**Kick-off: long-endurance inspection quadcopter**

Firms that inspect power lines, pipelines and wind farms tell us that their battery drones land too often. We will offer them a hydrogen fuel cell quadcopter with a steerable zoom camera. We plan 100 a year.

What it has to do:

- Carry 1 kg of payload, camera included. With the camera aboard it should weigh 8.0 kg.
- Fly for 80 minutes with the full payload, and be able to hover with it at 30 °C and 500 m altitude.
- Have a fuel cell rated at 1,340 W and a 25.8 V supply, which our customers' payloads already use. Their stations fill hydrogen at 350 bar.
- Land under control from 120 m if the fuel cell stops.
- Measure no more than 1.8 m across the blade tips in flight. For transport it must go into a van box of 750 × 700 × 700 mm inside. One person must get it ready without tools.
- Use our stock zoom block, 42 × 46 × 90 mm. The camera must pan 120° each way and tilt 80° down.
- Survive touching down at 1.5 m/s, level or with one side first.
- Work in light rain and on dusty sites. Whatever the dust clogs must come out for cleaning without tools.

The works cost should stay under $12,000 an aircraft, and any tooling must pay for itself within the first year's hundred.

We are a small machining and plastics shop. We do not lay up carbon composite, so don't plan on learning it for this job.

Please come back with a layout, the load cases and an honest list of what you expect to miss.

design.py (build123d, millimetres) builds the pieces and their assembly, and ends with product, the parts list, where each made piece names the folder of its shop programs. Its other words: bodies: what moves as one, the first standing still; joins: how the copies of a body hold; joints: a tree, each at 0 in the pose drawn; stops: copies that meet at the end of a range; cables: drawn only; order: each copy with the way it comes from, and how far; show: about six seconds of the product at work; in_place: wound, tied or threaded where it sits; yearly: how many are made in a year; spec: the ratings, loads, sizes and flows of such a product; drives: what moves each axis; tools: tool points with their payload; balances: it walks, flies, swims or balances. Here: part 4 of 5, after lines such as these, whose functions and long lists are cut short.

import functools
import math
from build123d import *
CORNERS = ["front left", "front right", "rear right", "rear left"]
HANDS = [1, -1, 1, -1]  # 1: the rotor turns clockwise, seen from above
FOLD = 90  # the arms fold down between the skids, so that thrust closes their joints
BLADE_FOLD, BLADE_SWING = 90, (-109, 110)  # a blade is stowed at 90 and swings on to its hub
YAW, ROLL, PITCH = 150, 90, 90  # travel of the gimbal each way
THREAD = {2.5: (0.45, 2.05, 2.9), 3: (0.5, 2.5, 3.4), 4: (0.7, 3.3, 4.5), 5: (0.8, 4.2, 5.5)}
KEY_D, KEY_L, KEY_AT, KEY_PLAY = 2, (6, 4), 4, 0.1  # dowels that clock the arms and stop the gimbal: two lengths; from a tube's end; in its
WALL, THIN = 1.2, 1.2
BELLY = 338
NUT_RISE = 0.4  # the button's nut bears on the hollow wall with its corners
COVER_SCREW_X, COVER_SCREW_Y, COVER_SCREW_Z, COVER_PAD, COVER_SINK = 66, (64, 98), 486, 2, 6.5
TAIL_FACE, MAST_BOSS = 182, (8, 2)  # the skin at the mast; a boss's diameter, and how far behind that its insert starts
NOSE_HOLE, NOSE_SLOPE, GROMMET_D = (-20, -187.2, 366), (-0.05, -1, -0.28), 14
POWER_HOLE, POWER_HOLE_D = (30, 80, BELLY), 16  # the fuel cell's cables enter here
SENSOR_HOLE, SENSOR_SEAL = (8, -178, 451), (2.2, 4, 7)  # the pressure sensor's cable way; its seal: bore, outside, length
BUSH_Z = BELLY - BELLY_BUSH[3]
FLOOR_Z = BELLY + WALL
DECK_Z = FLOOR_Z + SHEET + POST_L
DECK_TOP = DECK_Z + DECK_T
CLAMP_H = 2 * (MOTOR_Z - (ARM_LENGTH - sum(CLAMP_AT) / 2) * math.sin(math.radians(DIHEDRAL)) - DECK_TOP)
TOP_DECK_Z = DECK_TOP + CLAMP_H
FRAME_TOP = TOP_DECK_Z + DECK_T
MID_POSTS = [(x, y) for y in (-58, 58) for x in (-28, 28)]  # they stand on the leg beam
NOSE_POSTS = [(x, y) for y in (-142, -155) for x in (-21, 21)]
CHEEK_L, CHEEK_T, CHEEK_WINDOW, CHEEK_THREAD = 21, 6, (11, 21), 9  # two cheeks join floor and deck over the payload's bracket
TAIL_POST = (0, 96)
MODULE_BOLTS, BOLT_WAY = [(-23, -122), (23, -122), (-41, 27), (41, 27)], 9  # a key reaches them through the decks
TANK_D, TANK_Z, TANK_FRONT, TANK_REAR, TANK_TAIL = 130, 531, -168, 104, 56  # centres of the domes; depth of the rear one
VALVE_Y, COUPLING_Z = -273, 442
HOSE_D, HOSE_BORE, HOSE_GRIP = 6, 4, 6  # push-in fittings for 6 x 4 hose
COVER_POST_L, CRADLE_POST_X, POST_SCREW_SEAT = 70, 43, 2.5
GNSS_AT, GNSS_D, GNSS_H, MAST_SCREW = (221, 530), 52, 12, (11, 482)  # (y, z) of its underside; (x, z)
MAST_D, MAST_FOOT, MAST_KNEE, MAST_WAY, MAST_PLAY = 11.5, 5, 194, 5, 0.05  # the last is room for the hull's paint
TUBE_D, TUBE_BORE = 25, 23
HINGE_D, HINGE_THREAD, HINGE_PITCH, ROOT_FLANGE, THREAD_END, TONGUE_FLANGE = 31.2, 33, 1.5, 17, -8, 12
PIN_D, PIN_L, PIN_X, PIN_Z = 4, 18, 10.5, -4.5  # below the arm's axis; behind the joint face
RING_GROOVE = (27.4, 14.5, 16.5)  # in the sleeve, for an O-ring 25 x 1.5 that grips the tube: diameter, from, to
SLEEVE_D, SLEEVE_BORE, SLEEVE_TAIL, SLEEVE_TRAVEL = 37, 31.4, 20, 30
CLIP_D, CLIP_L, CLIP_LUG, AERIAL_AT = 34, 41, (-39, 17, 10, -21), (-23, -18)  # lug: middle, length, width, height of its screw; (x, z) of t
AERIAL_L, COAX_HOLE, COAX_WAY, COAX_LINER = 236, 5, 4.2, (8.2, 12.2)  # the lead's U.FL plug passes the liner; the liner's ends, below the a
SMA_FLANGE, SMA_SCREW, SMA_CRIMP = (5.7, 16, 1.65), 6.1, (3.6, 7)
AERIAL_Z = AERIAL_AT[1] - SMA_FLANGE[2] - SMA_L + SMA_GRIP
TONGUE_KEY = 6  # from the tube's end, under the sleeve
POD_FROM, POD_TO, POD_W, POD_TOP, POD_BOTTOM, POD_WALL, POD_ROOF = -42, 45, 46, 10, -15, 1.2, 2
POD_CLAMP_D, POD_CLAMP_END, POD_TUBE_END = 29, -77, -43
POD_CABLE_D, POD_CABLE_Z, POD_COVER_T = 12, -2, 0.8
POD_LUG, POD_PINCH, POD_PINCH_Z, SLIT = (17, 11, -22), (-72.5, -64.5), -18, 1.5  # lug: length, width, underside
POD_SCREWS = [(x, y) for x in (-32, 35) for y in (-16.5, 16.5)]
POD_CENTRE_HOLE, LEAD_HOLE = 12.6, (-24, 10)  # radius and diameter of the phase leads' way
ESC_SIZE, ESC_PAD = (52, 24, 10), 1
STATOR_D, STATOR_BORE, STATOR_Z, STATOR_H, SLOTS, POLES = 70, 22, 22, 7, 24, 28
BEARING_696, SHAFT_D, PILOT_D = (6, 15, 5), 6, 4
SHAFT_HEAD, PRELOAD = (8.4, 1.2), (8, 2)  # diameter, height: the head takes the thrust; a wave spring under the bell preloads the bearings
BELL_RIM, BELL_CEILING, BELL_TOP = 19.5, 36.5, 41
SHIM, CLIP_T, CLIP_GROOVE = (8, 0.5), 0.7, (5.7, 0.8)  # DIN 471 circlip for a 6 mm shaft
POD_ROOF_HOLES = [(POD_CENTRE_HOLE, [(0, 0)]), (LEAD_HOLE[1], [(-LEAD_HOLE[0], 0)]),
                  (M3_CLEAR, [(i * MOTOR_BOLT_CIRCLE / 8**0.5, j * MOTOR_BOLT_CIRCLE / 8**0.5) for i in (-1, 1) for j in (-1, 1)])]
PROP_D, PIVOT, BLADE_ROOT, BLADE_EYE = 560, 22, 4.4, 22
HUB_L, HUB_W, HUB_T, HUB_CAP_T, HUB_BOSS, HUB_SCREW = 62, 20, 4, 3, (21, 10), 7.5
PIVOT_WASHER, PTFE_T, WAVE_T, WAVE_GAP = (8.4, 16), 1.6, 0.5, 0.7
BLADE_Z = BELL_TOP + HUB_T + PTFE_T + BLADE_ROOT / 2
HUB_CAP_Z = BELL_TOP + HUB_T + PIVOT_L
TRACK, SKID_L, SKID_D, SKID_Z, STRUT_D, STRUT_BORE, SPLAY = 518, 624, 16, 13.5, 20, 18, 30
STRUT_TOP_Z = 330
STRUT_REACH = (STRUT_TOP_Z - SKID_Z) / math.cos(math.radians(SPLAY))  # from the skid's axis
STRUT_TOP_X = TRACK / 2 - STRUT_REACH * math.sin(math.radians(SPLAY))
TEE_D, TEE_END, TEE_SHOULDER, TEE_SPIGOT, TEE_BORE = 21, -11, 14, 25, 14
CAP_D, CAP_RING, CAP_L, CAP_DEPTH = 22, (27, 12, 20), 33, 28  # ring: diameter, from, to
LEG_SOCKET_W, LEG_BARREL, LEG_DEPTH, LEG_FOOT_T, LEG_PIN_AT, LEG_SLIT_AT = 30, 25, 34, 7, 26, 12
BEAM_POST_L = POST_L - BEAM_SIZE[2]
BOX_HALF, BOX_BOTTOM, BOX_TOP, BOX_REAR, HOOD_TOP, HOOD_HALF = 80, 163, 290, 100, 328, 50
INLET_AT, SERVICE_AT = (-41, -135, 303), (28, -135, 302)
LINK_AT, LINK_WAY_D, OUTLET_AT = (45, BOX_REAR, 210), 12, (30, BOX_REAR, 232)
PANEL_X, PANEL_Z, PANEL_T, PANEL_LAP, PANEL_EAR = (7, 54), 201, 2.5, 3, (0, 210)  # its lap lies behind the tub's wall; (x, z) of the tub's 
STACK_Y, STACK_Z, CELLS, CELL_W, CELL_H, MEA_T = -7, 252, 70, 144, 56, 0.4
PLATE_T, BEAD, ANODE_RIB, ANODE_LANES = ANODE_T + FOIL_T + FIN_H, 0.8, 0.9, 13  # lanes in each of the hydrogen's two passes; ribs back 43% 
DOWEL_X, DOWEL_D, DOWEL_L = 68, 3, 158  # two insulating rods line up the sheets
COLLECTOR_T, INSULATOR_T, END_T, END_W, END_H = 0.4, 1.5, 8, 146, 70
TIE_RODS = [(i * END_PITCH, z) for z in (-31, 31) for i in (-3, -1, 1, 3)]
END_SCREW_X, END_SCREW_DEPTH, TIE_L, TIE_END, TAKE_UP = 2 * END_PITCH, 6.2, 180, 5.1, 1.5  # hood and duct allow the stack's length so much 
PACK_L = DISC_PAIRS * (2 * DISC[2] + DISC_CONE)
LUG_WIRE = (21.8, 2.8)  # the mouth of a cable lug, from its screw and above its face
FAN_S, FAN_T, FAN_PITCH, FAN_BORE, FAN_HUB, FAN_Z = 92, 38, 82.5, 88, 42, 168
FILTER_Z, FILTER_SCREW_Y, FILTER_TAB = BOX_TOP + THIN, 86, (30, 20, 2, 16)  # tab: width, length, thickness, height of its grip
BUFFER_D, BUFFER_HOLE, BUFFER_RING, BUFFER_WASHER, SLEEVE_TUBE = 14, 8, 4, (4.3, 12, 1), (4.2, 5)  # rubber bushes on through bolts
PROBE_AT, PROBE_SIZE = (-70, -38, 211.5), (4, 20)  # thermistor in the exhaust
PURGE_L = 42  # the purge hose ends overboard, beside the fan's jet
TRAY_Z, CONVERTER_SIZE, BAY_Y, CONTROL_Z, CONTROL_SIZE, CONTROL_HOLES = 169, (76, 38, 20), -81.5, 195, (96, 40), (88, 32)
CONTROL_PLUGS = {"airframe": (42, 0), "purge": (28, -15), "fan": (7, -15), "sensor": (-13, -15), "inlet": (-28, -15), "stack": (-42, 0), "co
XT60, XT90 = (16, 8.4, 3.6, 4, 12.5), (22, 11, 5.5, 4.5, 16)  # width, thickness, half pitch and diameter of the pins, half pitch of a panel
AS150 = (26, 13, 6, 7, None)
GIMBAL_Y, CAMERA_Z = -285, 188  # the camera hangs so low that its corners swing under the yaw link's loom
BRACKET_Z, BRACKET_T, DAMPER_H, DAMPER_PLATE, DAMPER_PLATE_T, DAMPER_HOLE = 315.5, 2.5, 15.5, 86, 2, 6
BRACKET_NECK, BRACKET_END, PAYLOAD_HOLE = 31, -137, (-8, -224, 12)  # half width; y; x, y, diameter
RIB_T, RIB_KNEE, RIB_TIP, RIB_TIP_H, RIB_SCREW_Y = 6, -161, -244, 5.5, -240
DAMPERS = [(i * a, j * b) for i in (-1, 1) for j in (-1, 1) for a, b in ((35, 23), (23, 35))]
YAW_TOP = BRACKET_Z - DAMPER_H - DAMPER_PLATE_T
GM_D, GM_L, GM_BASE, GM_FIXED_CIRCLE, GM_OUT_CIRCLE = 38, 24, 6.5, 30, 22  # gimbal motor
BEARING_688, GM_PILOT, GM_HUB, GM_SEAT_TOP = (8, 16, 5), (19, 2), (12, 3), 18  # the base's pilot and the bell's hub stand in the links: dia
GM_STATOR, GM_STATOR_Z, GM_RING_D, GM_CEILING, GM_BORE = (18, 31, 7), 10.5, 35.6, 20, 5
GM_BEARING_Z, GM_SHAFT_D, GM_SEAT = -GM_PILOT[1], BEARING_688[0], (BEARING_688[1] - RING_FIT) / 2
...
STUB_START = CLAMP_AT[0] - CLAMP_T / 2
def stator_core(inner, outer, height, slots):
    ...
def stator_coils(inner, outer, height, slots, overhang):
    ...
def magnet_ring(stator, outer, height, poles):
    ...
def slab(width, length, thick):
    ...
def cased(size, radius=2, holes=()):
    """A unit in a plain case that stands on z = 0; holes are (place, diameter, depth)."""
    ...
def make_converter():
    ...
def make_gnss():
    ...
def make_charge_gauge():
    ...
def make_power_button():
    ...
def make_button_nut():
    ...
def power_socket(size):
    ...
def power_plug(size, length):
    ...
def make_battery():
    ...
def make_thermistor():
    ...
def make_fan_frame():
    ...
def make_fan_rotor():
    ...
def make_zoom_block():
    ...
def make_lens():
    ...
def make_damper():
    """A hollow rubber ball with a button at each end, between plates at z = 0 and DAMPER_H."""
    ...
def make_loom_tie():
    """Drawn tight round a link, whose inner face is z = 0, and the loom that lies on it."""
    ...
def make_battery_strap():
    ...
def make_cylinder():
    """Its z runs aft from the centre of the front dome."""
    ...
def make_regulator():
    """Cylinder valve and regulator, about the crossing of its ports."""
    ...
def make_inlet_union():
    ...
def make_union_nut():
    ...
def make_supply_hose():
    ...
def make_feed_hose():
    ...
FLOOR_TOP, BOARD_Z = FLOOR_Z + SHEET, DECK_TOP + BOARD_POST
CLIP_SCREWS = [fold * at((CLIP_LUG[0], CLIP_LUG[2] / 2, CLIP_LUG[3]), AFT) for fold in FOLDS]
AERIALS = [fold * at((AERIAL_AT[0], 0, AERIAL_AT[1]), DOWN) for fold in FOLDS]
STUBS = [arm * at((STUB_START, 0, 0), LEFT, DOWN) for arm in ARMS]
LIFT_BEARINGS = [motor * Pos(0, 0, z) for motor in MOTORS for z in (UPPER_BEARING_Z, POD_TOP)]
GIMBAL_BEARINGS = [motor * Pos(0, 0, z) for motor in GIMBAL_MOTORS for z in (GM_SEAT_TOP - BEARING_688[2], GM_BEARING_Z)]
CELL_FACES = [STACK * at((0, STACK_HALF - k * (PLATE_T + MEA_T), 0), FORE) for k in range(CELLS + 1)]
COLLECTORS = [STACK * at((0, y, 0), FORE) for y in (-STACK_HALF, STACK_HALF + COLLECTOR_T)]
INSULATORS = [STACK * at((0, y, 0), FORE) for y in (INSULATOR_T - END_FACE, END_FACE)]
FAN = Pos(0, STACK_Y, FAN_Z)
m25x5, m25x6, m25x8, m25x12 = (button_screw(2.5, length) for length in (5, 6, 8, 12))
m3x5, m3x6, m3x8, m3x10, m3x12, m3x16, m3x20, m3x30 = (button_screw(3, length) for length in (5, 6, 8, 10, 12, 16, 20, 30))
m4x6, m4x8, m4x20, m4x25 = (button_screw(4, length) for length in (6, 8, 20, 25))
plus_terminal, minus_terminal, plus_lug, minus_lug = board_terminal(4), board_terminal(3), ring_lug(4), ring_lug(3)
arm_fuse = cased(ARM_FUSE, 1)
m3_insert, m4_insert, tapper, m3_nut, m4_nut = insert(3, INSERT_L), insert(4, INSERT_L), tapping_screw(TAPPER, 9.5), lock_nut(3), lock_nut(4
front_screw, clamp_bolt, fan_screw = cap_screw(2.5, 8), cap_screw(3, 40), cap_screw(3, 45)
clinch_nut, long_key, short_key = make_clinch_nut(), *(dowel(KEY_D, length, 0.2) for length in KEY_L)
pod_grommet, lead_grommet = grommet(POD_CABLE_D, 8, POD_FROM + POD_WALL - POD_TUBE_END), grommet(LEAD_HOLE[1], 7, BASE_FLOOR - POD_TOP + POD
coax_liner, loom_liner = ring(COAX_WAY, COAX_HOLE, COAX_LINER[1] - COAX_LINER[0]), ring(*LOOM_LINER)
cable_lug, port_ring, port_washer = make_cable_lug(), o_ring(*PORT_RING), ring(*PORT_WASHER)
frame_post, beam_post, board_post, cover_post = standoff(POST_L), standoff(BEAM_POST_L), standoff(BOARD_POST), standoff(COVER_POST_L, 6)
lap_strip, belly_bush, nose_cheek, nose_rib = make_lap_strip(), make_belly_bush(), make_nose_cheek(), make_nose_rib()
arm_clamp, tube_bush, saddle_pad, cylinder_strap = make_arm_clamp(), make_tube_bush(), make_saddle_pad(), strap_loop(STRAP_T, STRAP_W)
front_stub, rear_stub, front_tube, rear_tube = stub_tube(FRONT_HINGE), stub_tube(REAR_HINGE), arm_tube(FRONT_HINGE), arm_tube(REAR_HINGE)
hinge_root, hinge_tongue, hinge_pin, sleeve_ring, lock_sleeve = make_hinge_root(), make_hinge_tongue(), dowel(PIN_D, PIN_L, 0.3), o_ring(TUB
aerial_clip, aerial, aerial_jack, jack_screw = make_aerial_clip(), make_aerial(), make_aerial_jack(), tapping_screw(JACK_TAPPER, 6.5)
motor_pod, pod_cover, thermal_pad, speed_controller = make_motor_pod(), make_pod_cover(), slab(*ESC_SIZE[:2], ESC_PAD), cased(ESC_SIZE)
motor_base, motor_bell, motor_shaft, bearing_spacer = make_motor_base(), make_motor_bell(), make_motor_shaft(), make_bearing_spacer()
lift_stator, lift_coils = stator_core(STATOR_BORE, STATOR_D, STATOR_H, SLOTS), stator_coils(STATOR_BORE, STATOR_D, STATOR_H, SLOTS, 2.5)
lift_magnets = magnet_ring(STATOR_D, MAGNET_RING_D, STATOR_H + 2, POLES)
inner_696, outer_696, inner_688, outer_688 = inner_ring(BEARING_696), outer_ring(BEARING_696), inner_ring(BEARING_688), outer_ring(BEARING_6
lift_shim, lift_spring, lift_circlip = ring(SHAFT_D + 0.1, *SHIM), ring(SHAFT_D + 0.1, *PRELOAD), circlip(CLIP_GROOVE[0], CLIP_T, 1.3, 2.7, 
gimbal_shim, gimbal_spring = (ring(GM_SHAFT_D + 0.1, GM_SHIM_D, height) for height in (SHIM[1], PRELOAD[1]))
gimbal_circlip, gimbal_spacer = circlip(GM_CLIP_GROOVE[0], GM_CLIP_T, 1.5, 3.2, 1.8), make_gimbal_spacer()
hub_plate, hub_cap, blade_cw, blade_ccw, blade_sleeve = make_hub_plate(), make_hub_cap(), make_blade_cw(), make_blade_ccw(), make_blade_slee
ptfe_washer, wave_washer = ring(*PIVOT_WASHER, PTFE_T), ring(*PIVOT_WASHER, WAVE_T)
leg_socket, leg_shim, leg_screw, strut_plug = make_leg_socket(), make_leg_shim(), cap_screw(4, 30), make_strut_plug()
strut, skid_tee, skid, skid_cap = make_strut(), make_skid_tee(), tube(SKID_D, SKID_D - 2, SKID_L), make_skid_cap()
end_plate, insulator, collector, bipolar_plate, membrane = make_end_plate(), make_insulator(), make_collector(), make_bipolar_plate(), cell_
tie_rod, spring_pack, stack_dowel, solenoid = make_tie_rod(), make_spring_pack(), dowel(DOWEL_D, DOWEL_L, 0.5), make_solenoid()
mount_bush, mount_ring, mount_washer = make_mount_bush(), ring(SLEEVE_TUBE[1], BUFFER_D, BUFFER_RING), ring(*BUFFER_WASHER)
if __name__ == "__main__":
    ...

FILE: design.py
    mount_sleeve = ring(*SLEEVE_TUBE, FLOOR_TOP + BUFFER_RING - HOOD_TOP)
    gimbal_base, gimbal_bell, gimbal_shaft, motor_cap, damper = make_gimbal_base(), make_gimbal_bell(), make_gimbal_shaft(), make_motor_cap(), make_damper()
    gimbal_stator, gimbal_coils = stator_core(*GM_STATOR, 12), stator_coils(*GM_STATOR, 12, 1.5)
    gimbal_magnets = magnet_ring(GM_STATOR[1], GM_RING_D, GM_STATOR[2] + 1, 14)
    encoder, lead_liner, loom_tie = ring(*ENCODER), ring(*LEAD_LINER), make_loom_tie()
    drop_pin, drop_cap = make_drop_pin(), ring(DROP_PIN, *DROP_HEAD)

    assembly = Compound(children=[
        Pos() * make_lower_hull(),  # Lower hull-1
        Pos() * make_upper_hull(),  # Upper hull-1
        *[p * lap_strip for p in LAP_STRIPS],  # Lap strip
        Pos() * make_rim_frame(),  # Rim frame-1
        Pos() * make_nose_cover(),  # Nose cover-1
        Pos() * make_cradle_cover(),  # Cradle cover-1
        *[p * m3x8 for p in COVER_SCREWS],  # Cover screw
        *[p * Pos(0, 0, -COVER_PAD) * m3_insert for p in COVER_SCREWS],  # Cover insert
        *[Pos(x, y, DECK_TOP) * cover_post for x, y in NOSE_POSTS[:2]],  # Cover post
        *[Pos(x, y, NOSE_SEAT + POST_SCREW_SEAT) * m3x8 for x, y in NOSE_POSTS[:2]],  # Nose cover screw
        *[Pos(x, y, CRADLE_SEAT + POST_SCREW_SEAT) * m3x8 for x, y in CRADLE_POSTS],  # Cradle screw
        at(SENSOR_HOLE, AFT) * ring(*SENSOR_SEAL),  # Sensor seal-1
        Pos(0, 0, FLOOR_Z) * make_floor_plate(),  # Floor plate-1
        Pos(0, 0, FLOOR_TOP) * make_leg_beam(),  # Leg beam-1
        Pos(*TAIL_POST, FLOOR_TOP) * frame_post,  # Frame post-1
        *[p * Pos(0, 0, -CHEEK_T / 2) * nose_cheek for p in CHEEKS],  # Nose cheek
        *[Pos(x, y, BELLY) * belly_bush for x, y in FRAME_SCREWS],  # Belly bush
        *[Pos(x, y, DECK_Z - BEAM_POST_L) * beam_post for x, y in MID_POSTS],  # Beam post
        *[at((x, y, BUSH_Z), DOWN) * m3x20 for x, y in MID_POSTS],  # Beam screw
        at((*TAIL_POST, BUSH_Z), DOWN) * m3x10,  # Belly screw-1
        Pos(0, 0, DECK_Z) * make_deck(),  # Deck-1
        *[Pos(x, y, DECK_TOP) * m3x6 for x, y in (TAIL_POST, *NOSE_POSTS[2:], *MID_POSTS)],  # Deck screw
        *[at((x, y, DECK_Z), DOWN) * clinch_nut for x, y in CLAMP_BOLTS],  # Clinch nut
        *[p * arm_clamp for p in CLAMPS],  # Arm clamp
        *[p * Pos(0, 0, CLAMP_H / 2 - KEY_L[0]) * long_key for p in CLAMPS[::2]],  # Clamp key
        Pos(0, 0, TOP_DECK_Z) * make_top_deck(),  # Top deck-1
        *[Pos(x, y, FRAME_TOP) * clamp_bolt for x, y in CLAMP_BOLTS],  # Clamp bolt
        *[Pos(x, y, FRAME_TOP) * frame_post for x, y in CRADLE_POSTS],  # Cradle post
        *[at((x, y, TOP_DECK_Z), DOWN) * m3x6 for x, y in CRADLE_POSTS],  # Post screw
        NOSE_GROMMET * grommet(GROMMET_D, 10, WALL),  # Grommet-1
        Pos(POWER_HOLE) * grommet(POWER_HOLE_D, 12, WALL),  # Belly grommet-1
        *[p * cylinder_strap for p in SADDLES],  # Cylinder strap
        *[p * seat * saddle_pad for p in SADDLES for seat in PAD_SEATS],  # Saddle pad
        at((0, TANK_FRONT, TANK_Z), AFT) * make_cylinder(),  # Hydrogen cylinder-1
        Pos(0, VALVE_Y, TANK_Z) * make_regulator(),  # Regulator-1
        Pos() * make_supply_hose(),  # Supply hose-1

        *[Pos(x, y, DECK_TOP) * board_post for x, y in grid(*PDB_HOLES)],  # Board post
        Pos(0, 0, BOARD_Z) * make_power_board(),  # Power board-1
        *[at((x, y, z), way) * m3x5 for z, way in ((DECK_Z, DOWN), (BOARD_Z + PCB_T, UP)) for x, y in grid(*PDB_HOLES)],  # Board screw
        *[Pos(x, y, PDB_TOP) * plus_terminal for x, y in TERMINALS[4]],  # Plus terminal
        *[Pos(x, y, PDB_TOP) * minus_terminal for x, y in TERMINALS[3]],  # Minus terminal
        *[Pos(x, math.copysign(FUSE_Y, y), PDB_TOP) * arm_fuse for x, y in TERMINALS[4]],  # Arm fuse
        *[p * plus_lug for p in RINGS[4]],  # Plus lug
        *[p * minus_lug for p in RINGS[3]],  # Minus lug
        *[p * Pos(0, 0, RING_T) * m4x6 for p in RINGS[4]],  # Plus screw
        *[p * Pos(0, 0, RING_T) * m3x5 for p in RINGS[3]],  # Minus screw
        Pos(0, AUTOPILOT_Y, FRAME_TOP) * slab(*AUTOPILOT_SIZE[:2], FOAM_T),  # Autopilot foam-1
        Pos(0, AUTOPILOT_Y, FRAME_TOP + FOAM_T) * cased(AUTOPILOT_SIZE),  # Autopilot-1
        Pos(0, SWITCH_Y, FRAME_TOP) * cased(SWITCH_SIZE),  # Main switch-1
        Pos(0, RADIO_Y, DECK_TOP) * cased(RADIO_SIZE),  # Radio-1
        Pos() * make_battery_tray(),  # Battery tray-1
        *[at((x, y, DECK_Z), DOWN) * tapper for x, y in TRAY_SCREWS],  # Tray screw
        Pos(0, BATTERY_Y, BATTERY_Z) * make_battery(),  # Battery-1
        BATTERY_PLUG * power_plug(AS150, PLUG_L),  # Battery plug-1
        Pos() * make_battery_strap(),  # Battery strap-1
        BUTTON * make_power_button(),  # Power button-1
        BUTTON * Pos(0, 0, -WALL - NUT_RISE - 2.5) * make_button_nut(),  # Button nut-1
        GAUGE * make_charge_gauge(),  # Charge gauge-1
        Pos() * make_gnss_mast(),  # GNSS mast-1
        Pos(0, *GNSS_AT) * make_gnss(),  # GNSS receiver-1
        *[p * Pos(0, 0, -MAST_BOSS[1]) * m3_insert for p in MAST_SCREWS],  # Mast insert
        *[p * Pos(0, 0, MAST_FOOT) * m3x12 for p in MAST_SCREWS],  # Mast screw
        *[p * front_stub for p in STUBS[:2]],  # Front stub
        *[p * rear_stub for p in STUBS[2:]],  # Rear stub
        *[p * tube_bush for p in STUBS],  # Tube bush
        *[p * aerial_clip for p in FOLDS],  # Aerial clip
        *[p * m3x16 for p in CLIP_SCREWS],  # Clip screw
        *[p * at((0, 0, -CLIP_LUG[2]), DOWN) * m3_nut for p in CLIP_SCREWS],  # Clip nut
        *[p * aerial_jack for p in AERIALS],  # Aerial jack
        *[p * Pos(0, y, SMA_FLANGE[2]) * jack_screw for p in AERIALS for y in (-SMA_SCREW, SMA_SCREW)],  # Jack screw
        *[p * at((AERIAL_AT[0], 0, -COAX_LINER[0]), DOWN) * coax_liner for p in FOLDS],  # Coax liner
        *[p * Pos(0, 0, AERIAL_AT[1] - AERIAL_Z) * aerial for p in AERIALS],  # Aerial
        *[p * hinge_root for p in HINGES],  # Hinge root
        *[p * hinge_tongue for p in HINGES],  # Hinge tongue
        *[p * PIN_AXIS * Pos(0, 0, -PIN_L / 2) * hinge_pin for p in HINGES],  # Hinge pin
        *[p * Pos(0, 0, sum(RING_GROOVE[1:]) / 2) * sleeve_ring for p in HINGES],  # Sleeve ring
        *[p * lock_sleeve for p in HINGES],  # Lock sleeve
        *[p * Pos(0, 0, TONGUE_FLANGE) * front_tube for p in HINGES[:2]],  # Front tube
        *[p * Pos(0, 0, TONGUE_FLANGE) * rear_tube for p in HINGES[2:]],  # Rear tube
        *[p * at((0.1 - TUBE_D / 2, 0, TONGUE_FLANGE + TONGUE_KEY), LEFT) * short_key for p in HINGES],  # Tongue key
        *[p * motor_pod for p in MOTORS],  # Motor pod
        *[p * at((POD_TUBE_END - KEY_AT, 0, POD_CLAMP_D / 2), DOWN) * short_key for p in MOTORS],  # Pod key
        *[p * at((POD_TUBE_END, 0, POD_CABLE_Z), LEFT) * pod_grommet for p in MOTORS],  # Pod grommet
        *[p * Pos(-LEAD_HOLE[0], 0, POD_TOP - POD_ROOF) * lead_grommet for p in MOTORS],  # Lead grommet
        *[p * at((x, -POD_LUG[1] / 2, POD_PINCH_Z), FORE) * m3x10 for p in MOTORS for x in POD_PINCH],  # Pinch screw
        *[p * Pos(0, 0, POD_BOTTOM - POD_COVER_T) * pod_cover for p in MOTORS],  # Pod cover
        *[p * at((x, y, POD_BOTTOM - POD_COVER_T), DOWN) * m25x6 for p in MOTORS for x, y in POD_SCREWS],  # Pod screw
        *[p * Pos(0, 0, POD_BOTTOM) * thermal_pad for p in MOTORS],  # Thermal pad
        *[p * Pos(0, 0, POD_BOTTOM + ESC_PAD) * speed_controller for p in MOTORS],  # Speed controller
        *[p * motor_base for p in MOTORS],  # Motor base
        *[p * at((x, y, POD_TOP - POD_ROOF), DOWN) * m3x8 for p in MOTORS for x, y in POD_ROOF_HOLES[2][1]],  # Motor screw
        *[p * Pos(0, 0, STATOR_Z) * lift_stator for p in MOTORS],  # Lift stator
        *[p * Pos(0, 0, STATOR_Z) * lift_coils for p in MOTORS],  # Lift winding
        *[p * outer_696 for p in LIFT_BEARINGS],  # Lift bearing outer
        *[p * inner_696 for p in LIFT_BEARINGS],  # Lift bearing inner
        *[p * Pos(0, 0, POD_TOP + BEARING_696[2]) * bearing_spacer for p in MOTORS],  # Bearing spacer
        *[p * motor_shaft for p in HUBS],  # Motor shaft
        *[p * motor_bell for p in HUBS],  # Motor bell
        *[p * Pos(0, 0, STATOR_Z - 1) * lift_magnets for p in HUBS],  # Lift magnets
        *[p * Pos(0, 0, BELL_CEILING - PRELOAD[1]) * lift_spring for p in MOTORS],  # Lift spring
        *[p * Pos(0, 0, POD_TOP - SHIM[1]) * lift_shim for p in MOTORS],  # Lift shim
        *[p * Pos(0, 0, POD_TOP - SHIM[1] - CLIP_T) * lift_circlip for p in MOTORS],  # Lift circlip
        *[p * Pos(0, 0, BELL_TOP) * hub_plate for p in HUBS],  # Hub plate
        *[p * Pos(0, 0, HUB_CAP_Z) * hub_cap for p in HUBS],  # Hub cap
        *[p * Pos(x, 0, HUB_CAP_Z + HUB_CAP_T) * m3x20 for p in HUBS for x in (-HUB_SCREW, HUB_SCREW)],  # Hub screw
        *[PIVOTS[k] * Pos(0, 0, BLADE_Z) * blade_cw for k in (0, 1, 4, 5)],  # Blade CW
        *[PIVOTS[k] * Pos(0, 0, BLADE_Z) * blade_ccw for k in (2, 3, 6, 7)],  # Blade CCW
        *[p * Pos(0, 0, BELL_TOP + HUB_T) * blade_sleeve for p in PIVOTS],  # Blade sleeve
        *[p * Pos(0, 0, HUB_CAP_Z + HUB_CAP_T) * m3x16 for p in PIVOTS],  # Blade screw
        *[p * Pos(0, 0, z) * ptfe_washer for p in PIVOTS for z in (BELL_TOP + HUB_T, BLADE_Z + BLADE_ROOT / 2)],  # Blade washer
        *[p * Pos(0, 0, HUB_CAP_Z - WAVE_GAP) * wave_washer for p in PIVOTS],  # Wave washer
        *[side * Pos(STRUT_TOP_X, 0, STRUT_TOP_Z) * leg_socket for side in SIDES],  # Leg socket
        *[side * Pos(LEG_SHIM_X, 0, BELLY) * leg_shim for side in SIDES],  # Leg shim
        *[at((x, y, BELLY - LEG_FOOT_T), DOWN) * m4x20 for x, y in LEG_HOLES],  # Leg bolt
        *[p * at((0, LEG_SOCKET_W / 2, STRUT_REACH - LEG_PIN_AT), AFT) * leg_screw for p in LEGS],  # Leg screw
        *[p * Pos(0, 0, TEE_SHOULDER) * strut for p in LEGS],  # Strut
        *[p * Pos(0, 0, STRUT_REACH) * strut_plug for p in LEGS],  # Strut plug
        *[p * skid_tee for p in LEGS],  # Skid tee
        *[p * at((0, -SKID_L / 2, 0), AFT) * skid for p in LEGS],  # Skid
        *[p * at((0, end * (SKID_L / 2 - CAP_DEPTH), 0), (0, end, 0)) * skid_cap for p in LEGS for end in (1, -1)],  # Skid cap
        Pos() * make_cell_tub(),  # Cell tub-1
        Pos() * make_tub_front(),  # Tub front-1
        Pos() * make_cell_hood(),  # Cell hood-1
        Pos() * make_socket_panel(),  # Socket panel-1
        *[p * tapper for p in HANG_SCREWS],  # Socket panel screw
        *[p * tapper for p in TUB_SCREWS],  # Tub screw
        at(LINK_AT, FORE) * grommet(LINK_WAY_D, 8, PANEL_T),  # Link grommet-1
        *[Pos(x, y, HOOD_TOP) * mount_bush for x, y in MODULE_BOLTS],  # Mount bush
        *[Pos(x, y, HOOD_TOP) * mount_sleeve for x, y in MODULE_BOLTS],  # Mount sleeve
        *[Pos(x, y, FLOOR_TOP) * mount_ring for x, y in MODULE_BOLTS],  # Mount ring
        *[Pos(x, y, FLOOR_TOP + BUFFER_RING) * mount_washer for x, y in MODULE_BOLTS],  # Mount washer
        *[Pos(x, y, HOOD_TOP) * m4_insert for x, y in MODULE_BOLTS],  # Module insert
        *[Pos(x, y, FLOOR_TOP + BUFFER_RING + BUFFER_WASHER[2]) * m4x25 for x, y in MODULE_BOLTS],  # Module bolt
        *[p * end_plate for p in END_PLATES],  # End plate
        *[p * insulator for p in INSULATORS],  # Insulator
        *[p * collector for p in COLLECTORS],  # Collector
        *[p * cable_lug for p in LUGS],  # Cable lug
        *[p * at((0, 0, -COLLECTOR_T), DOWN) * m4x8 for p in LUGS],  # Lug screw
        *[p * Pos(0, 0, 1) * m4_nut for p in LUGS],  # Lug nut
        *[p * Pos(x, y, INSULATOR_T / 2) * port_ring for p in INSULATORS for x, y in PORTS],  # Port ring
        *[p * Pos(*PORTS[0], END_T) * port_washer for p in END_PLATES],  # Port washer
        *[p * bipolar_plate for p in CELL_FACES],  # Bipolar plate
        *[p * Pos(0, 0, PLATE_T) * membrane for p in CELL_FACES[:-1]],  # Membrane
        *[END_PLATES[1] * at((x, y, END_T), DOWN) * stack_dowel for x, y in DOWELS],  # Stack dowel
        *[END_PLATES[0] * Pos(x, y, END_T + PACK_L + TIE_END) * tie_rod for x, y in TIE_RODS],  # Tie rod
        *[p * Pos(x, y, END_T) * spring_pack for p in END_PLATES for x, y in TIE_RODS],  # Spring pack
        *[p * Pos(x, y, END_T + PACK_L) * m3_nut for p in END_PLATES for x, y in TIE_RODS],  # Tie nut
        *[p * solenoid for p in SOLENOIDS],  # Solenoid valve
        Pos() * make_feed_hose(),  # Feed hose-1
        PURGE_PIPE * tube(HOSE_D, HOSE_BORE, PURGE_L),  # Purge hose-1
        at(INLET_AT, FORE) * make_inlet_union(),  # Inlet union-1
        at(INLET_AT, FORE) * Pos(0, 0, -THIN - 3) * make_union_nut(),  # Union nut-1
        SERVICE * power_socket(XT60),  # Service socket-1
        OUTLET * power_socket(XT90),  # Power socket-1
        OUTLET_PLUG * power_plug(XT90, ANGLED_PLUG_L),  # Power plug-1
        *[p * Pos(0, 0, 2) * tapper for p in PANEL_SCREWS],  # Panel screw
        *[p * m3x8 for p in HOOD_SCREWS],  # Hood screw
        Pos() * make_filter_frame(),  # Filter frame-1
        FOAM_SEAT * make_air_filter(),  # Air filter-1
        Pos(0, FILTER_SCREW_Y, FILTER_Z) * m3_insert,  # Filter insert-1
        Pos(0, FILTER_SCREW_Y, FILTER_Z + FILTER_TAB[2]) * thumb_screw(3, 8),  # Filter screw-1
        Pos() * make_fan_duct(),  # Fan duct-1
        *[at((x, y, STACK_Z - END_H / 2 - 2), DOWN) * m3x6 for x, y in END_SCREWS],  # Duct screw
        at(PROBE_AT, LEFT) * make_thermistor(),  # Thermistor-1
        FAN * make_fan_frame(),  # Fan frame-1
        FAN * make_fan_rotor(),  # Fan rotor-1
        *[at((x, y, FAN_Z + FAN_T), DOWN) * m3_insert for x, y in FAN_SCREWS],  # Fan insert
        *[at((x, y, FAN_Z), DOWN) * fan_screw for x, y in FAN_SCREWS],  # Fan screw
        Pos() * make_board_tray(),  # Board tray-1
        *[p * tapper for p in HANGER_SCREWS],  # Hanger screw
        Pos(0, BAY_Y, TRAY_Z) * make_converter(),  # Converter-1
        *[at((x, y, TRAY_Z - 2), DOWN) * m3x6 for x, y in CONVERTER_SCREWS],  # Converter screw
        Pos(0, BAY_Y, CONTROL_Z) * make_stack_board(),  # Stack board-1
        *[Pos(x, y, CONTROL_Z + PCB_T) * tapper for x, y in CONTROL_SCREWS],  # Stack board screw
        *[at((x - RIB_T / 2, 0, BRACKET_Z + BRACKET_T), LEFT) * nose_rib for x, _ in RIB_SCREWS],  # Nose rib
        Pos(0, 0, BRACKET_Z) * make_nose_bracket(),  # Nose bracket-1
        Pos(*PAYLOAD_HOLE[:2], BRACKET_Z) * grommet(PAYLOAD_HOLE[2], 8, BRACKET_T),  # Bracket grommet-1
        *[at((x, y, BRACKET_Z), DOWN) * m3x30 for x, y in NOSE_POSTS],  # Bracket screw
        *[at((x, y, BRACKET_Z), DOWN) * m3x8 for x, y in RIB_SCREWS],  # Rib screw
        *[Pos(x, GIMBAL_Y + y, BRACKET_Z - DAMPER_H) * damper for x, y in DAMPERS],  # Damper
        *[p * drop_pin for p in DROP_PINS],  # Drop pin
        *[p * Pos(0, 0, DROP_HEAD[1] - DROP_PIN_L) * drop_cap for p in DROP_PINS],  # Drop cap
        Pos(0, GIMBAL_Y, YAW_TOP) * make_damper_plate(),  # Damper plate-1
        Pos(0, GIMBAL_Y + DRIVER_Y, YAW_TOP + DAMPER_PLATE_T) * cased(DRIVER_SIZE),  # Gimbal driver-1
        *[p * gimbal_base for p in GIMBAL_MOTORS],  # Gimbal base
        *[p * hole * long_key for p, reach in zip(GIMBAL_MOTORS, (YAW, ROLL, PITCH)) for hole in STOP_HOLES[reach]],  # Stop pin
        *[p * gimbal_bell for p in GIMBAL_MOTORS],  # Gimbal bell
        *[p * gimbal_shaft for p in GIMBAL_MOTORS],  # Gimbal shaft
        *[p * Pos(0, 0, GM_SHAFT_END - 0.5) * loom_liner for p in GIMBAL_MOTORS],  # Loom liner
        *[p * Pos(GM_LEAD_HOLE[0], 0, -LINK_T) * lead_liner for p in GIMBAL_MOTORS],  # Lead liner
        *[p * Pos(0, 0, GM_STATOR_Z) * gimbal_stator for p in GIMBAL_MOTORS],  # Gimbal stator
        *[p * Pos(0, 0, GM_STATOR_Z) * gimbal_coils for p in GIMBAL_MOTORS],  # Gimbal winding
        *[p * Pos(0, 0, GM_STATOR_Z - 0.5) * gimbal_magnets for p in GIMBAL_MOTORS],  # Gimbal magnets
        *[p * outer_688 for p in GIMBAL_BEARINGS],  # Gimbal bearing outer
        *[p * inner_688 for p in GIMBAL_BEARINGS],  # Gimbal bearing inner
        *[p * Pos(0, 0, BEARING_688[2]) * gimbal_spacer for p in GIMBAL_BEARINGS[1::2]],  # Gimbal spacer
        *[p * Pos(0, 0, GM_CEILING - PRELOAD[1]) * gimbal_spring for p in GIMBAL_MOTORS],  # Gimbal spring
        *[p * Pos(0, 0, GM_BEARING_Z - SHIM[1]) * gimbal_shim for p in GIMBAL_MOTORS],  # Gimbal shim
        *[p * Pos(0, 0, GM_BEARING_Z - SHIM[1] - GM_CLIP_T) * gimbal_circlip for p in GIMBAL_MOTORS],  # Gimbal circlip
        *[p * Pos(0, 0, GM_BASE) * encoder for p in GIMBAL_MOTORS],  # Encoder
        *[p * motor_cap for p in MOTOR_CAPS],  # Motor cap
        *[p * Pos(x, y, GM_CAP_SEAT) * m25x12 for p in MOTOR_CAPS for x, y in polar(GM_FIXED_CIRCLE / 2, 4, 45)],  # Cap screw
        CAMERA * make_yaw_link(),  # Yaw link-1
        CAMERA * make_roll_link(),  # Roll link-1
        *[p * Pos(x, y, GM_L + LINK_T) * m25x8 for p in GIMBAL_MOTORS[:2] for x, y in polar(GM_OUT_CIRCLE / 2, 4, 45)],  # Link screw
        *[p * Pos(LOOM_TIE_AT, 0, 0) * loom_tie for p in LINK_FACES],  # Loom tie
        CAMERA_SIDE * make_side_plate(),  # Side plate-1
        *[GIMBAL_MOTORS[2] * Pos(x, y, GM_L + SIDE_PLATE[2]) * m25x6 for x, y in polar(GM_OUT_CIRCLE / 2, 4, 45)],  # Pitch screw
        *[CAMERA_SIDE * Pos(x, y, SIDE_PLATE[2]) * m25x5 for x, y in grid(*SIDE_SCREWS)],  # Side screw
        SIGHT * make_camera_case(),  # Camera case-1
        SIGHT * Pos(0, 0, CASE_L / 2) * make_camera_front(),  # Camera front-1
        *[SIGHT * Pos(x, y, CASE_L / 2 + FRONT_T - FRONT_SINK[1]) * front_screw for x, y in CASE_SCREWS],  # Front screw
        SIGHT * Pos(0, 0, -CASE_L / 2 - BACK_T) * make_camera_back(),  # Camera back-1
        *[SIGHT * at((x, y, -CASE_L / 2 - BACK_T), DOWN) * m25x6 for x, y in ((-BLOCK_SCREW, 0), (BLOCK_SCREW, 0), *CASE_SCREWS)],  # Back screw
        SIGHT * make_zoom_block(),  # Zoom block-1

        SIGHT * Pos(0, 0, CASE_L / 2 + FRONT_T - LENS_RECESS[1] - 2) * make_lens(),  # Zoom lens-1
    ])


# ================================================================ product
def made(material, finish, *names, **more):
    return {name: {"folder": name.lower().replace(" ", "_"), "material": material, "finish": finish, **more} for name in names}


def standard(size, *names, finish="blackened steel", **more):
    return {name: {"bought": size, "finish": finish, **more} for name in names}


def unit(label, finish, material, grams, *threads, **more):
    return {"bought": label, "finish": finish, "material": material, "grams": grams, **({"threads": list(threads)} if threads else {}), **more}


def thread(male, d, low, high, pitch=None, x=0):
    return {"male": male, "d": d, "pitch": pitch or THREAD[d][0], "from": [x, 0, low], "to": [x, 0, high]}


def carbon_tube(d, length):
    return unit(f"carbon fibre tube {d} x {d - 2}, {length:.0f} long", "#1d1d1f paint", "carbon fibre", round(math.pi * (d - 1) * length * 0.00155, 1))


def copies(name, count, group=0):
    """The names of one group of a piece's copies."""
    return [f"{name}-{group * count + k + 1}" for k in range(count)]


def each(k, *names):
    return [f"{name}-{k + 1}" for name in names]


def xyz(vector):
    return [round(v, 4) for v in vector]


def spot(place, *point):
    return xyz((place * Pos(*point)).position)


def toward(place, direction):
    return xyz((place * Pos(direction)).position - place.position)


def put(names, direction=None, travel=40, place=Pos()):
    names = [names] if isinstance(names, str) else names
    return {"put": names, **({"from": toward(place, direction), "travel": travel} if direction else {})}


def steered(names, place, *moves):
    return {"put": names, "path": [toward(place, move) for move in moves]}


def group(name, steps, direction, travel=40, place=Pos()):
    """Built aside, then put in."""
    return [{"group": name, "steps": steps}, put("@" + name, direction, travel, place)]


def blades(k):
    return copies("Blade CW" if HANDS[k] > 0 else "Blade CCW", 2, k // 2)


def tubes(k):
    return each(k % 2, *(("Front stub", "Front tube") if k < 2 else ("Rear stub", "Rear tube")))


def motor_steps(kind, k, place, base, bell, shaft, spacer, under_stator=()):
    """A motor, built from its base: bearings are pressed in from below by their outer rings; the rotor slides in from above; then shim and circlip."""
    far, near = ([f"{kind} bearing {part}-{2 * k + n}" for part in ("outer", "inner")] for n in (1, 2))
    rotor = [put(bell), put(shaft, UP, 40, place), put(each(k, f"{kind} spring", f"{kind} magnets"), DOWN, 40, place)]
    return [put(base), *(put(part, DOWN, 30, place) for part in (far, spacer, near)), *(put(name, UP, 30, place) for name in under_stator),
            put(each(k, f"{kind} stator", f"{kind} winding"), UP, 30, place), *group(f"{kind.lower()} rotor {k + 1}", rotor, UP, 40, place),
            put(each(k, f"{kind} shim"), DOWN, 15, place), put(each(k, f"{kind} circlip"), DOWN, 15, place)]


def arm_steps(k):
    """The stub goes in until its notch stops on the clamp's dowel; then the clamp bolts are drawn up through the top of the hull."""
    arm, (stub, outer) = MOTORS[k], tubes(k)
    root = [put(each(k, "Hinge root")), put(stub, RIGHT, 45, arm), put(each(k, "Coax liner"), DOWN, 15, arm), put(each(k, "Aerial clip"), RIGHT, STATIONS[k], arm),
            put(each(k, "Tube bush"), RIGHT, 10, arm), put(each(k, "Aerial jack"), DOWN, 15, arm), put(copies("Jack screw", 2, k), DOWN, 15, arm)]
    sleeve = [put(each(k, "Lock sleeve")), put(each(k, "Sleeve ring"), LEFT, 10, arm)]
    motor = motor_steps("Lift", k, arm, *each(k, "Motor base", "Motor bell", "Motor shaft", "Bearing spacer"))
    cover = [put(each(k, "Pod cover")), put(each(k, "Thermal pad"), UP, 10, arm), put(each(k, "Speed controller"), UP, 10, arm)]
    pod = [put(each(k, "Motor pod")), put(each(k, "Pod key"), UP, 10, arm), put(each(k, "Pod grommet"), RIGHT, 40, arm),
           *group(f"lift motor {k + 1}", motor, UP, 20, arm), put(copies("Motor screw", 4, k), DOWN, 35, arm), put(each(k, "Lead grommet"), DOWN, 35, arm),
           *group(f"controller {k + 1}", cover, DOWN, 20, arm), put(copies("Pod screw", 4, k), DOWN, 15, arm)]
    leads = [*(steered(each(k, f"{pole} lug"), RINGS[d][k], (0, 0, 8), (-8, 0, 0), (0, 0, 100)) for pole, d in (("Plus", 4), ("Minus", 3))), put(each(k, "Plus screw", "Minus screw"), UP, 110)]
    return [*group(f"root {k + 1}", root, LEFT, STATIONS[k], arm), put(each(k, "Clip screw"), AFT, 25, arm), put(each(k, "Clip nut"), FORE, 15, arm),
            put(each(k, "Hinge tongue"), LEFT, 20, arm), put(each(k, "Hinge pin"), AFT, 30, HINGES[k]), put(outer, LEFT, 45, arm), put(each(k, "Tongue key"), UP, 10, arm),
            *group(f"sleeve {k + 1}", sleeve, LEFT, 290, arm), *group(f"pod {k + 1}", pod, LEFT, 45, arm), put(copies("Pinch screw", 2, k), FORE, 20, arm), *leads]


def propeller_steps(k):
    arm, washers = MOTORS[k], copies("Blade washer", 4, k)
    layers = (copies("Blade sleeve", 2, k), washers[::2], blades(k), washers[1::2], copies("Wave washer", 2, k), each(k, "Hub cap"), copies("Blade screw", 2, k))
    return [*group(f"propeller {k + 1}", [put(each(k, "Hub plate")), *(put(layer, UP, 20, arm) for layer in layers)], UP, 25, arm),
            put(copies("Hub screw", 2, k), UP, 25, arm), put(each(k, "Aerial"), DOWN, 10, arm)]


def leg_steps(k):
    leg, caps = LEGS[k], copies("Skid cap", 2, k)
    steps = [put(each(k, "Skid tee")), put(each(k, "Skid"), AFT, SKID_L / 2 + 20, leg), put(each(k, "Strut"), UP, 35, leg), put(each(k, "Strut plug"), UP, 65, leg),
             put(caps[0], AFT, 35, leg), put(caps[1], FORE, 35, leg)]
    return [*group(f"leg {k + 1}", steps, DOWN, 45, leg), put(each(k, "Leg screw"), AFT, 35, leg)]


def clamp_steps(k):
    inner, outer = copies("Arm clamp", 2, k)
    return [*group(f"keyed clamp {k + 1}", [put(inner), put(each(k, "Clamp key"), UP, 10)], UP, 60), put(outer, UP, 60)]


def gimbal_motor_steps(k):
    place, holes = GIMBAL_MOTORS[k], STOP_HOLES[(YAW, ROLL, PITCH)[k]]
    return [*motor_steps("Gimbal", k, place, *each(k, "Gimbal base", "Gimbal bell", "Gimbal shaft", "Gimbal spacer"), each(k, "Encoder")),
            *(put(pin, DOWN, 10, place * hole) for pin, hole in zip(copies("Stop pin", 2, k), holes)), put(each(k, "Lead liner"), DOWN, 20, place),
            put(each(k, "Loom liner"), UP, 40, place)]


def capped(k):
    return [put(each(k, "Motor cap"), UP, 12, MOTOR_CAPS[k]), put(copies("Cap screw", 4, k), UP, 20, MOTOR_CAPS[k])]


def screwed(name, places):
    return [put(f"{name}-{k + 1}", UP, 20, place) for k, place in enumerate(places)]


DECK_STEPS = [put("Deck-1"), put(copies("Clinch nut", 16), DOWN, 10), put(copies("Board post", 4), UP, 15), put(copies("Board screw", 4), DOWN, 15),
              *group("power board", [put("Power board-1"), put([*copies("Plus terminal", 4), *copies("Minus terminal", 4), *copies("Arm fuse", 4)], UP, 10)], UP),
              put(copies("Board screw", 4, 1), UP, 15), put(["Battery tray-1", "Radio-1"], UP), put(copies("Tray screw", 4), DOWN, 15)]
TOP_DECK_STEPS = [put("Top deck-1"), put([*copies("Cradle post", 2), "Main switch-1", "Autopilot foam-1"], UP, 20), put(copies("Post screw", 2), DOWN, 15), put("Autopilot-1", UP)]
BRACKET_STEPS = [put("Nose bracket-1"), put("Bracket grommet-1", DOWN, 10), put(copies("Nose rib", 2), UP, 20), put(copies("Rib screw", 2), DOWN, 15)]
FRAME_STEPS = [put("Floor plate-1", UP, 80), put(copies("Mount bush", 4), DOWN, 15), *(put(copies(name, 4), UP, 80) for name in ("Mount ring", "Mount sleeve", "Mount washer")),
               put(["Leg beam-1", "Frame post-1", *copies("Nose cheek", 2)], UP, 80), put(copies("Beam post", 4), UP, 80), put(copies("Belly bush", 9), DOWN, 10),
               put(["Belly screw-1", *copies("Beam screw", 4)], DOWN, 25),
               put(copies("Leg shim", 2), DOWN, 10), put(copies("Leg socket", 2), DOWN, 30), put(copies("Leg bolt", 8), DOWN, 25),
               *group("bracket", BRACKET_STEPS, DOWN, 20), put(copies("Bracket screw", 4), DOWN, 35),
               *group("deck", DECK_STEPS, UP, 40), put([*copies("Deck screw", 7), *copies("Cover post", 2)], UP, 40), *(step for k in range(4) for step in clamp_steps(k)),
               *group("top deck", TOP_DECK_STEPS, UP, 20), put(copies("Clamp bolt", 16), UP, 45),
               put("Battery-1", UP), {"put": ["Battery strap-1"], "in_place": "wound"}, put("Battery plug-1", FORE, 10)]
UPPER_STEPS = [put("Upper hull-1"), *group("rim", [put("Rim frame-1"), put(copies("Mast insert", 2), AFT, 10)], (0, -0.3, -1), 100),
               put("Power button-1", UP, 30, BUTTON), put("Charge gauge-1", UP, 15, GAUGE), put("Button nut-1", DOWN, 30, BUTTON)]
CELL_LAYERS = [name for k in range(CELLS + 1) for name in each(k, "Bipolar plate", "Membrane")][:-1]
HOOD_STEPS = [put("Cell hood-1"), put([*copies("Module insert", 4), "Filter insert-1"], UP, 10), put("Inlet union-1", FORE, 20),
              {"put": ["Union nut-1"], "path": [[0, 20, 0], [0, 0, 5], [0, 65, 0], [0, 0, -50]]}, put("Service socket-1", FORE, 20), put(copies("Panel screw", 2), FORE, 15),
              put("Socket panel-1", AFT, 15), put(copies("Socket panel screw", 2), AFT, 15), put(["Power socket-1", "Link grommet-1"], AFT, 20), put(copies("Panel screw", 2, 1), AFT, 15)]
TRAY_STEPS = [put("Board tray-1"), put("Converter-1", FORE, 45), put(copies("Converter screw", 2), DOWN, 15), put("Stack board-1", UP, 15), put(copies("Stack board screw", 4), UP, 15)]
# The module is wired and tested in the open; the tub is only its cover, and goes on last
MODULE_STEPS = [
    put("End plate-2"), put(copies("Stack dowel", 2), FORE, 15),
    *(put(layer, FORE, DOWEL_L) for layer in ("Insulator-2", copies("Port ring", 2, 1), "Collector-2", *CELL_LAYERS, "Collector-1", "Insulator-1", copies("Port ring", 2), "End plate-1")),
    put(copies("Tie rod", 8), FORE, TIE_L + 5), *(put(copies(name, 8, k), UP, 15, plate) for k, plate in enumerate(END_PLATES) for name in ("Spring pack", "Tie nut")),
    *(put(each(k, name), UP, 15, plate) for k, plate in enumerate(END_PLATES) for name in ("Port washer", "Solenoid valve")),
    *group("duct", [put("Fan duct-1"), put(copies("Fan insert", 4), DOWN, 10), put("Thermistor-1", RIGHT, 25)], DOWN, 30), put(copies("Duct screw", 4), DOWN, 20),
    *(step for k, lug in enumerate(LUGS) for step in ({"put": each(k, "Lug screw"), "path": [toward(lug, (0, 0, -8.5)), [0, 0, -20]]},
                                                      put(each(k, "Cable lug"), UP, 15, lug), put(each(k, "Lug nut"), UP, 15, lug))),
    put(["Fan frame-1", "Fan rotor-1"], DOWN, 20), put(copies("Fan screw", 4), DOWN, 50),
    *group("electronics", TRAY_STEPS, DOWN, 45), put(copies("Hanger screw", 2), DOWN, 45),
    *group("hood", HOOD_STEPS, UP, 100), *screwed("Hood screw", HOOD_SCREWS), {"put": ["Feed hose-1"], "in_place": "threaded"},
    *group("tub", [put("Cell tub-1"), put("Tub front-1", UP, 130)], DOWN, 130), *screwed("Tub screw", TUB_SCREWS), put("Purge hose-1", DOWN, PURGE_L)]
CAMERA_STEPS = [put("Camera back-1"), put(["Zoom block-1", "Zoom lens-1"], FORE, 10), put(copies("Back screw", 2), AFT, 15), put("Camera case-1", FORE, CASE_L + 10),
                put(copies("Back screw", 6)[2:], AFT, 15), put("Camera front-1", FORE, 15), put(copies("Front screw", 4), FORE, 15)]
PITCH_STEPS = [*gimbal_motor_steps(2), put("Side plate-1", LEFT, 10), put(copies("Pitch screw", 4), LEFT, 15)]
ROLL_STEPS = [*gimbal_motor_steps(1), put("Roll link-1", FORE, 10), put(copies("Link screw", 4, 1), FORE, 15)]
GIMBAL_STEPS = [
    *gimbal_motor_steps(0), put("Damper plate-1", UP, 10), *capped(0), put("Gimbal driver-1", UP, 15), put("Yaw link-1", DOWN, 10), put(copies("Link screw", 4), DOWN, 15),
    *group("roll motor", ROLL_STEPS, FORE, 20), *capped(1), *group("pitch motor", PITCH_STEPS, LEFT, 20), *capped(2),
    *group("camera", CAMERA_STEPS, LEFT, 20), put(copies("Side screw", 4), RIGHT, 15), {"put": copies("Loom tie", 2), "in_place": "wound"}, put(copies("Damper", 8), UP, 15)]
CRADLE_STEPS = [put("Cradle cover-1"), *(put(f"Cover insert-{k + 1}", UP, 10, place) for k, place in enumerate(COVER_SCREWS)), put(copies("Saddle pad", 2, 1), UP, 50)]
NOSE_STEPS = [put("Nose cover-1"), put("Sensor seal-1", FORE, 15)]

COVERS = each(0, "Nose cover", "Cradle cover")
ARM_BODIES = [f"{corner} arm" for corner in CORNERS]
GIMBAL_BODIES = ["airframe", "yaw frame", "roll frame", "camera"]
GIMBAL_AXES = ["yaw", "roll", "pitch"]
UNLOCKED = SLEEVE_TRAVEL / HINGE_PITCH * 360


def stator_side(k):
    return [*each(k, "Gimbal base", "Gimbal stator", "Gimbal winding", "Encoder", "Lead liner", "Motor cap"), *copies("Gimbal bearing outer", 2, k),
            *each(k, "Gimbal spacer"), *copies("Stop pin", 2, k), *copies("Cap screw", 4, k)]


def rotor_side(k):
    return [*each(k, "Gimbal bell", "Gimbal shaft", "Gimbal magnets", "Loom liner", "Gimbal spring", "Gimbal shim", "Gimbal circlip"), *copies("Gimbal bearing inner", 2, k)]


def arm_bodies(k):
    corner = CORNERS[k]
    return {
        ARM_BODIES[k]: [tubes(k)[1], *each(k, "Hinge tongue", "Motor pod", "Pod cover", "Thermal pad", "Speed controller", "Motor base", "Lift stator", "Lift winding", "Bearing spacer"),
                        *each(k, "Tongue key", "Pod key", "Pod grommet", "Lead grommet"), *copies("Pinch screw", 2, k),
                        *copies("Pod screw", 4, k), *copies("Motor screw", 4, k), *copies("Lift bearing outer", 2, k)],
        f"{corner} sleeve": each(k, "Lock sleeve", "Sleeve ring"),
        f"{corner} rotor": [*each(k, "Motor shaft", "Motor bell", "Lift magnets", "Lift spring", "Lift shim", "Lift circlip", "Hub plate", "Hub cap"), *copies("Lift bearing inner", 2, k),
                            *copies("Hub screw", 2, k), *copies("Blade sleeve", 2, k), *copies("Blade screw", 2, k), *copies("Blade washer", 4, k), *copies("Wave washer", 2, k)],
        **{f"{corner} blade {n + 1}": [name] for n, name in enumerate(blades(k))}}


def joint(name, on, moves, place, axis=UP, kind="hinge", **more):
    return {"name": name, "type": kind, "on": on, "moves": moves, "at": xyz(place.position), "axis": toward(place, axis), **more}


def stowed(k):
    """The blades laid back along an arm, and its sleeve run off the thread."""
    return {f"{CORNERS[k]} blade 1": BLADE_FOLD, f"{CORNERS[k]} blade 2": -BLADE_FOLD, f"{CORNERS[k]} lock": UNLOCKED}


def arm_joints(k):
    corner, arm = CORNERS[k], ARM_BODIES[k]
    # The sleeve is a union nut: its thread is the root's, but once off it the sleeve rides on the arm, so its joint hangs there
    # It holds the fold only at 0; a folded arm hangs by its weight against the tongue's flat
    return [joint(f"{corner} fold", "airframe", arm, HINGES[k] * PIN_AXIS, range=[0, FOLD], after=stowed(k), holds_by=each(k, "Lock sleeve", "Hinge tongue")),
            joint(f"{corner} lock", arm, f"{corner} sleeve", HINGES[k], kind="screw", pitch=HINGE_PITCH, range=[0, UNLOCKED], comes_out=True),
            joint(f"{corner} rotor", arm, f"{corner} rotor", MOTORS[k]),
            *(joint(f"{corner} blade {n + 1}", f"{corner} rotor", f"{corner} blade {n + 1}", PIVOTS[2 * k + n], range=sorted(HANDS[k] * angle for angle in BLADE_SWING),
                    holds_by=[f"Blade washer-{4 * k + 2 * n + 2}", name]) for n, name in enumerate(blades(k)))]


def motor_joins(kind, k, base, bell, shaft):
    return [[f"{kind} stator-{k + 1}", base, "glue"], [f"{kind} magnets-{k + 1}", bell, "glue"], [shaft, bell, "press"], [f"{kind} circlip-{k + 1}", shaft, "snap"],
            *([name, base, "press"] for name in copies(f"{kind} bearing outer", 2, k))]


def arm_joins(k):
    (stub, outer), clamps = tubes(k), copies("Arm clamp", 2, k)
    root, tongue, pin, clip, pod, cover, pad, controller = each(k, "Hinge root", "Hinge tongue", "Hinge pin", "Aerial clip", "Motor pod", "Pod cover", "Thermal pad", "Speed controller")
    return [*([clamp, stub, "clamp"] for clamp in clamps), [root, stub, "glue"], [tongue, outer, "glue"], [pin, root, "press"],
            [clip, stub, "clamp"], [pod, outer, "clamp"], [pad, cover, "glue"], [controller, pad, "glue"],
            *([f"{name}-{k + 1}", host, how] for name, host, how in (("Coax liner", root, "press"), ("Tube bush", stub, "press"), ("Clamp key", clamps[0], "press"),
                                                                     ("Tongue key", tongue, "glue"), ("Pod key", pod, "press"))),
            *motor_joins("Lift", k, *each(k, "Motor base", "Motor bell", "Motor shaft"))]


def spinning(turns):
    return {"fan": 720 * turns, **{f"{corner} rotor": -hand * 360 * turns for corner, hand in zip(CORNERS, HANDS)}}


AL, HARD_AL, SHEET_AL = "aluminium 6061-T6", "aluminium 7075-T6", "aluminium 5052-H32"
ANODISED, HULL_PAINT, MATT_BLACK, RUBBER = "#1f1f21 anodised aluminium", "#2f2f31 paint", "#222224 plastic", "black rubber"
LIFT_STATOR, GIMBAL_STATOR = "wound stator 70 x 7, 24 slots, 260 rpm/V, 24 V 35 A", "wound gimbal stator 31 x 7, 12 slots, 24 V 0.75 A"
FAN_UNIT, ZOOM_UNIT = "fan 92 x 38 with brushless motor, 24 V 36 W, 8500 rpm", "10x zoom camera block with inertial sensor, 24 V 4 W"
HOSE = "polyurethane hose 6 x 4, 10 bar"


def run(*points, place=Pos(), body="airframe"):
    return [(body, Vector(spot(place, *point))) for point in points]


def cable(d, colour, *runs):
    """Through the points of its runs, heading at each midway between its two chords."""
    stops = [stop for part in runs for stop in part]
    chords = [(b - a).normalized() for (_, a), (_, b) in zip(stops, stops[1:])]
    ways = [chords[0], *((a + b).normalized() for a, b in zip(chords, chords[1:])), chords[-1]]
    return {"d": d, "finish": f"{colour} rubber", "through": [[body, xyz(point), xyz(way)] for (body, point), way in zip(stops, ways)]}


def pair(d, points, shift, plug=None):
    """A red and a black lead side by side; `plug` is the red one's shift at the pads that they start from."""
    return [cable(d, colour, run(*points[:2], place=Pos(Vector(plug or shift) * side)), run(*points[2:], place=Pos(Vector(shift) * side))) for side, colour in ((1, "red"), (-1, "black"))]


CONTROL_TOP = CONTROL_Z + PCB_T
AUTOPILOT_FRONT, AUTOPILOT_BACK, AUTOPILOT_SIDE = AUTOPILOT_Y - AUTOPILOT_SIZE[1] / 2, AUTOPILOT_Y + AUTOPILOT_SIZE[1] / 2, AUTOPILOT_SIZE[0] / 2
SWITCH_FRONT, SWITCH_BACK, PORT_LEVEL = SWITCH_Y - SWITCH_SIZE[1] / 2, SWITCH_Y + SWITCH_SIZE[1] / 2, FRAME_TOP + FOAM_T + 4
RADIO_FRONT, RADIO_BACK, CONVERTER_END = RADIO_Y - RADIO_SIZE[1] / 2, RADIO_Y + RADIO_SIZE[1] / 2, CONVERTER_SIZE[0] / 2
# From the stack board along the module's left side, out at its back, round the filter's way and in through the belly
UMBILICAL = [(53, -76, 207), (66, -50, 202), (72, -14, 193), (72, 24, 198), (65, 56, 207), (49, 78, 210), *((LINK_AT[0], y, LINK_AT[2]) for y in (92, 99, 106)),
             (54, 118, 224), (72, 115, 262), (79, 107, 288), (73, 98, 308), (55, 85, 321), (36, 77, 327), (30, 76.5, BELLY - 3), (30, 76.5, BELLY + 6), (44, 60, 357), (52, 38, 365), (58, 16, 378)]
NOSE_WAY = [(NOSE_HOLE[0], -176, NOSE_HOLE[2]), (NOSE_HOLE[0], -196, NOSE_HOLE[2]), (-18, -214, 364), (-12, -224, 350),
            (*PAYLOAD_HOLE[:2], 332), (*PAYLOAD_HOLE[:2], BRACKET_Z), (-8, -233, 304.5), (-8, GIMBAL_Y + DRIVER_Y + DRIVER_SIZE[1] / 2, 303)]


def from_lug(k):
    return run((LUG_WIRE[0] - 8, 0, LUG_WIRE[1]), (LUG_WIRE[0] + 2, 0, LUG_WIRE[1]), place=LUGS[k])


def from_power_board(x, y):
    return [(x, y, PDB_TOP), (x, y, PDB_TOP + 4)]


def from_stack_board(plug):
    x, y = CONTROL_PLUGS[plug]
    return [(x, BAY_Y + y, CONTROL_TOP), (x, BAY_Y + y, CONTROL_TOP + 3)]


def arm_cables(k):
    arm, hinge, motor, body = ARMS[k], STATIONS[k], MOTORS[k], ARM_BODIES[k]
    sx, sy = math.copysign(1, motor.position.X), math.copysign(1, motor.position.Y)
    esc_top = POD_BOTTOM + ESC_PAD + ESC_SIZE[2]

    def down_the_arm(y, z):
        return [*run((STUB_START - 4, y, z), (STUB_START + 20, y, z), (hinge - 14, y, z), place=arm), *run((hinge + 14, y, z), place=arm, body=body),
                *run((POD_TUBE_END - 14, y, z + POD_CABLE_Z), (POD_FROM + 3, y, z + POD_CABLE_Z - 0.8), (-ESC_SIZE[0] / 2, y, z - 7.6), place=motor, body=body)]

    power = [cable(3, colour, run(*((RING_BARREL[2] + out, 0, RING_BARREL[0] / 2 + 0.1) for out in (-1, 4)), place=RINGS[d][k]), run((sx * 13 + side * 2, sy * 64, 403)),
                   down_the_arm(-sy * side * 1.8, 0)) for side, d, colour in ((1, 4, "red"), (-1, 3, "black"))]
    signal = ([(sx * 10, AUTOPILOT_BACK, PORT_LEVEL), (sx * 10, -30, 424), (sx * 10, -31, 415), (sx * 10, -60, 410), (sx * 17, -74, 406)] if k < 2 else
              [(sx * 6, AUTOPILOT_BACK, PORT_LEVEL), (sx * 7, -28, 425), (sx * 10, -8, 416), (sx * 10, 52, 412), (sx * 17, 74, 406)])
    coax = ([(sx * 8, RADIO_BACK, 395), (sx * 7, -92, 395), (sx * 10, -78, 396), (sx * 18, -76, 396.5)] if k < 2 else
            [(sx * 2, RADIO_BACK, 399), (sx * 2, -90, 405), (sx * 4, -52, 415), (sx * 13, -18, 414), (sx * 13, 46, 414), (sx * 8, 62, 400), (sx * 16, 74, 396.5)])
    stud = hinge + AERIAL_AT[0]
    return [*power, cable(1.6, "white", run(*signal), down_the_arm(0, 3)),
            cable(1.4, "grey", run(*coax), run((STUB_START - 4, 0, -5), (stud - 16, 0, -3.5), (stud - 5, 0, -4), (stud, 0, -9), (stud, 0, AERIAL_AT[1] + SMA_CRIMP[1]), place=arm)),
            *(cable(3, "black", run((x - LEAD_HOLE[0], y, esc_top), (x - LEAD_HOLE[0], y, STATOR_Z - 2.3), place=motor, body=body)) for x, y in polar(1.75, 3, 180))]
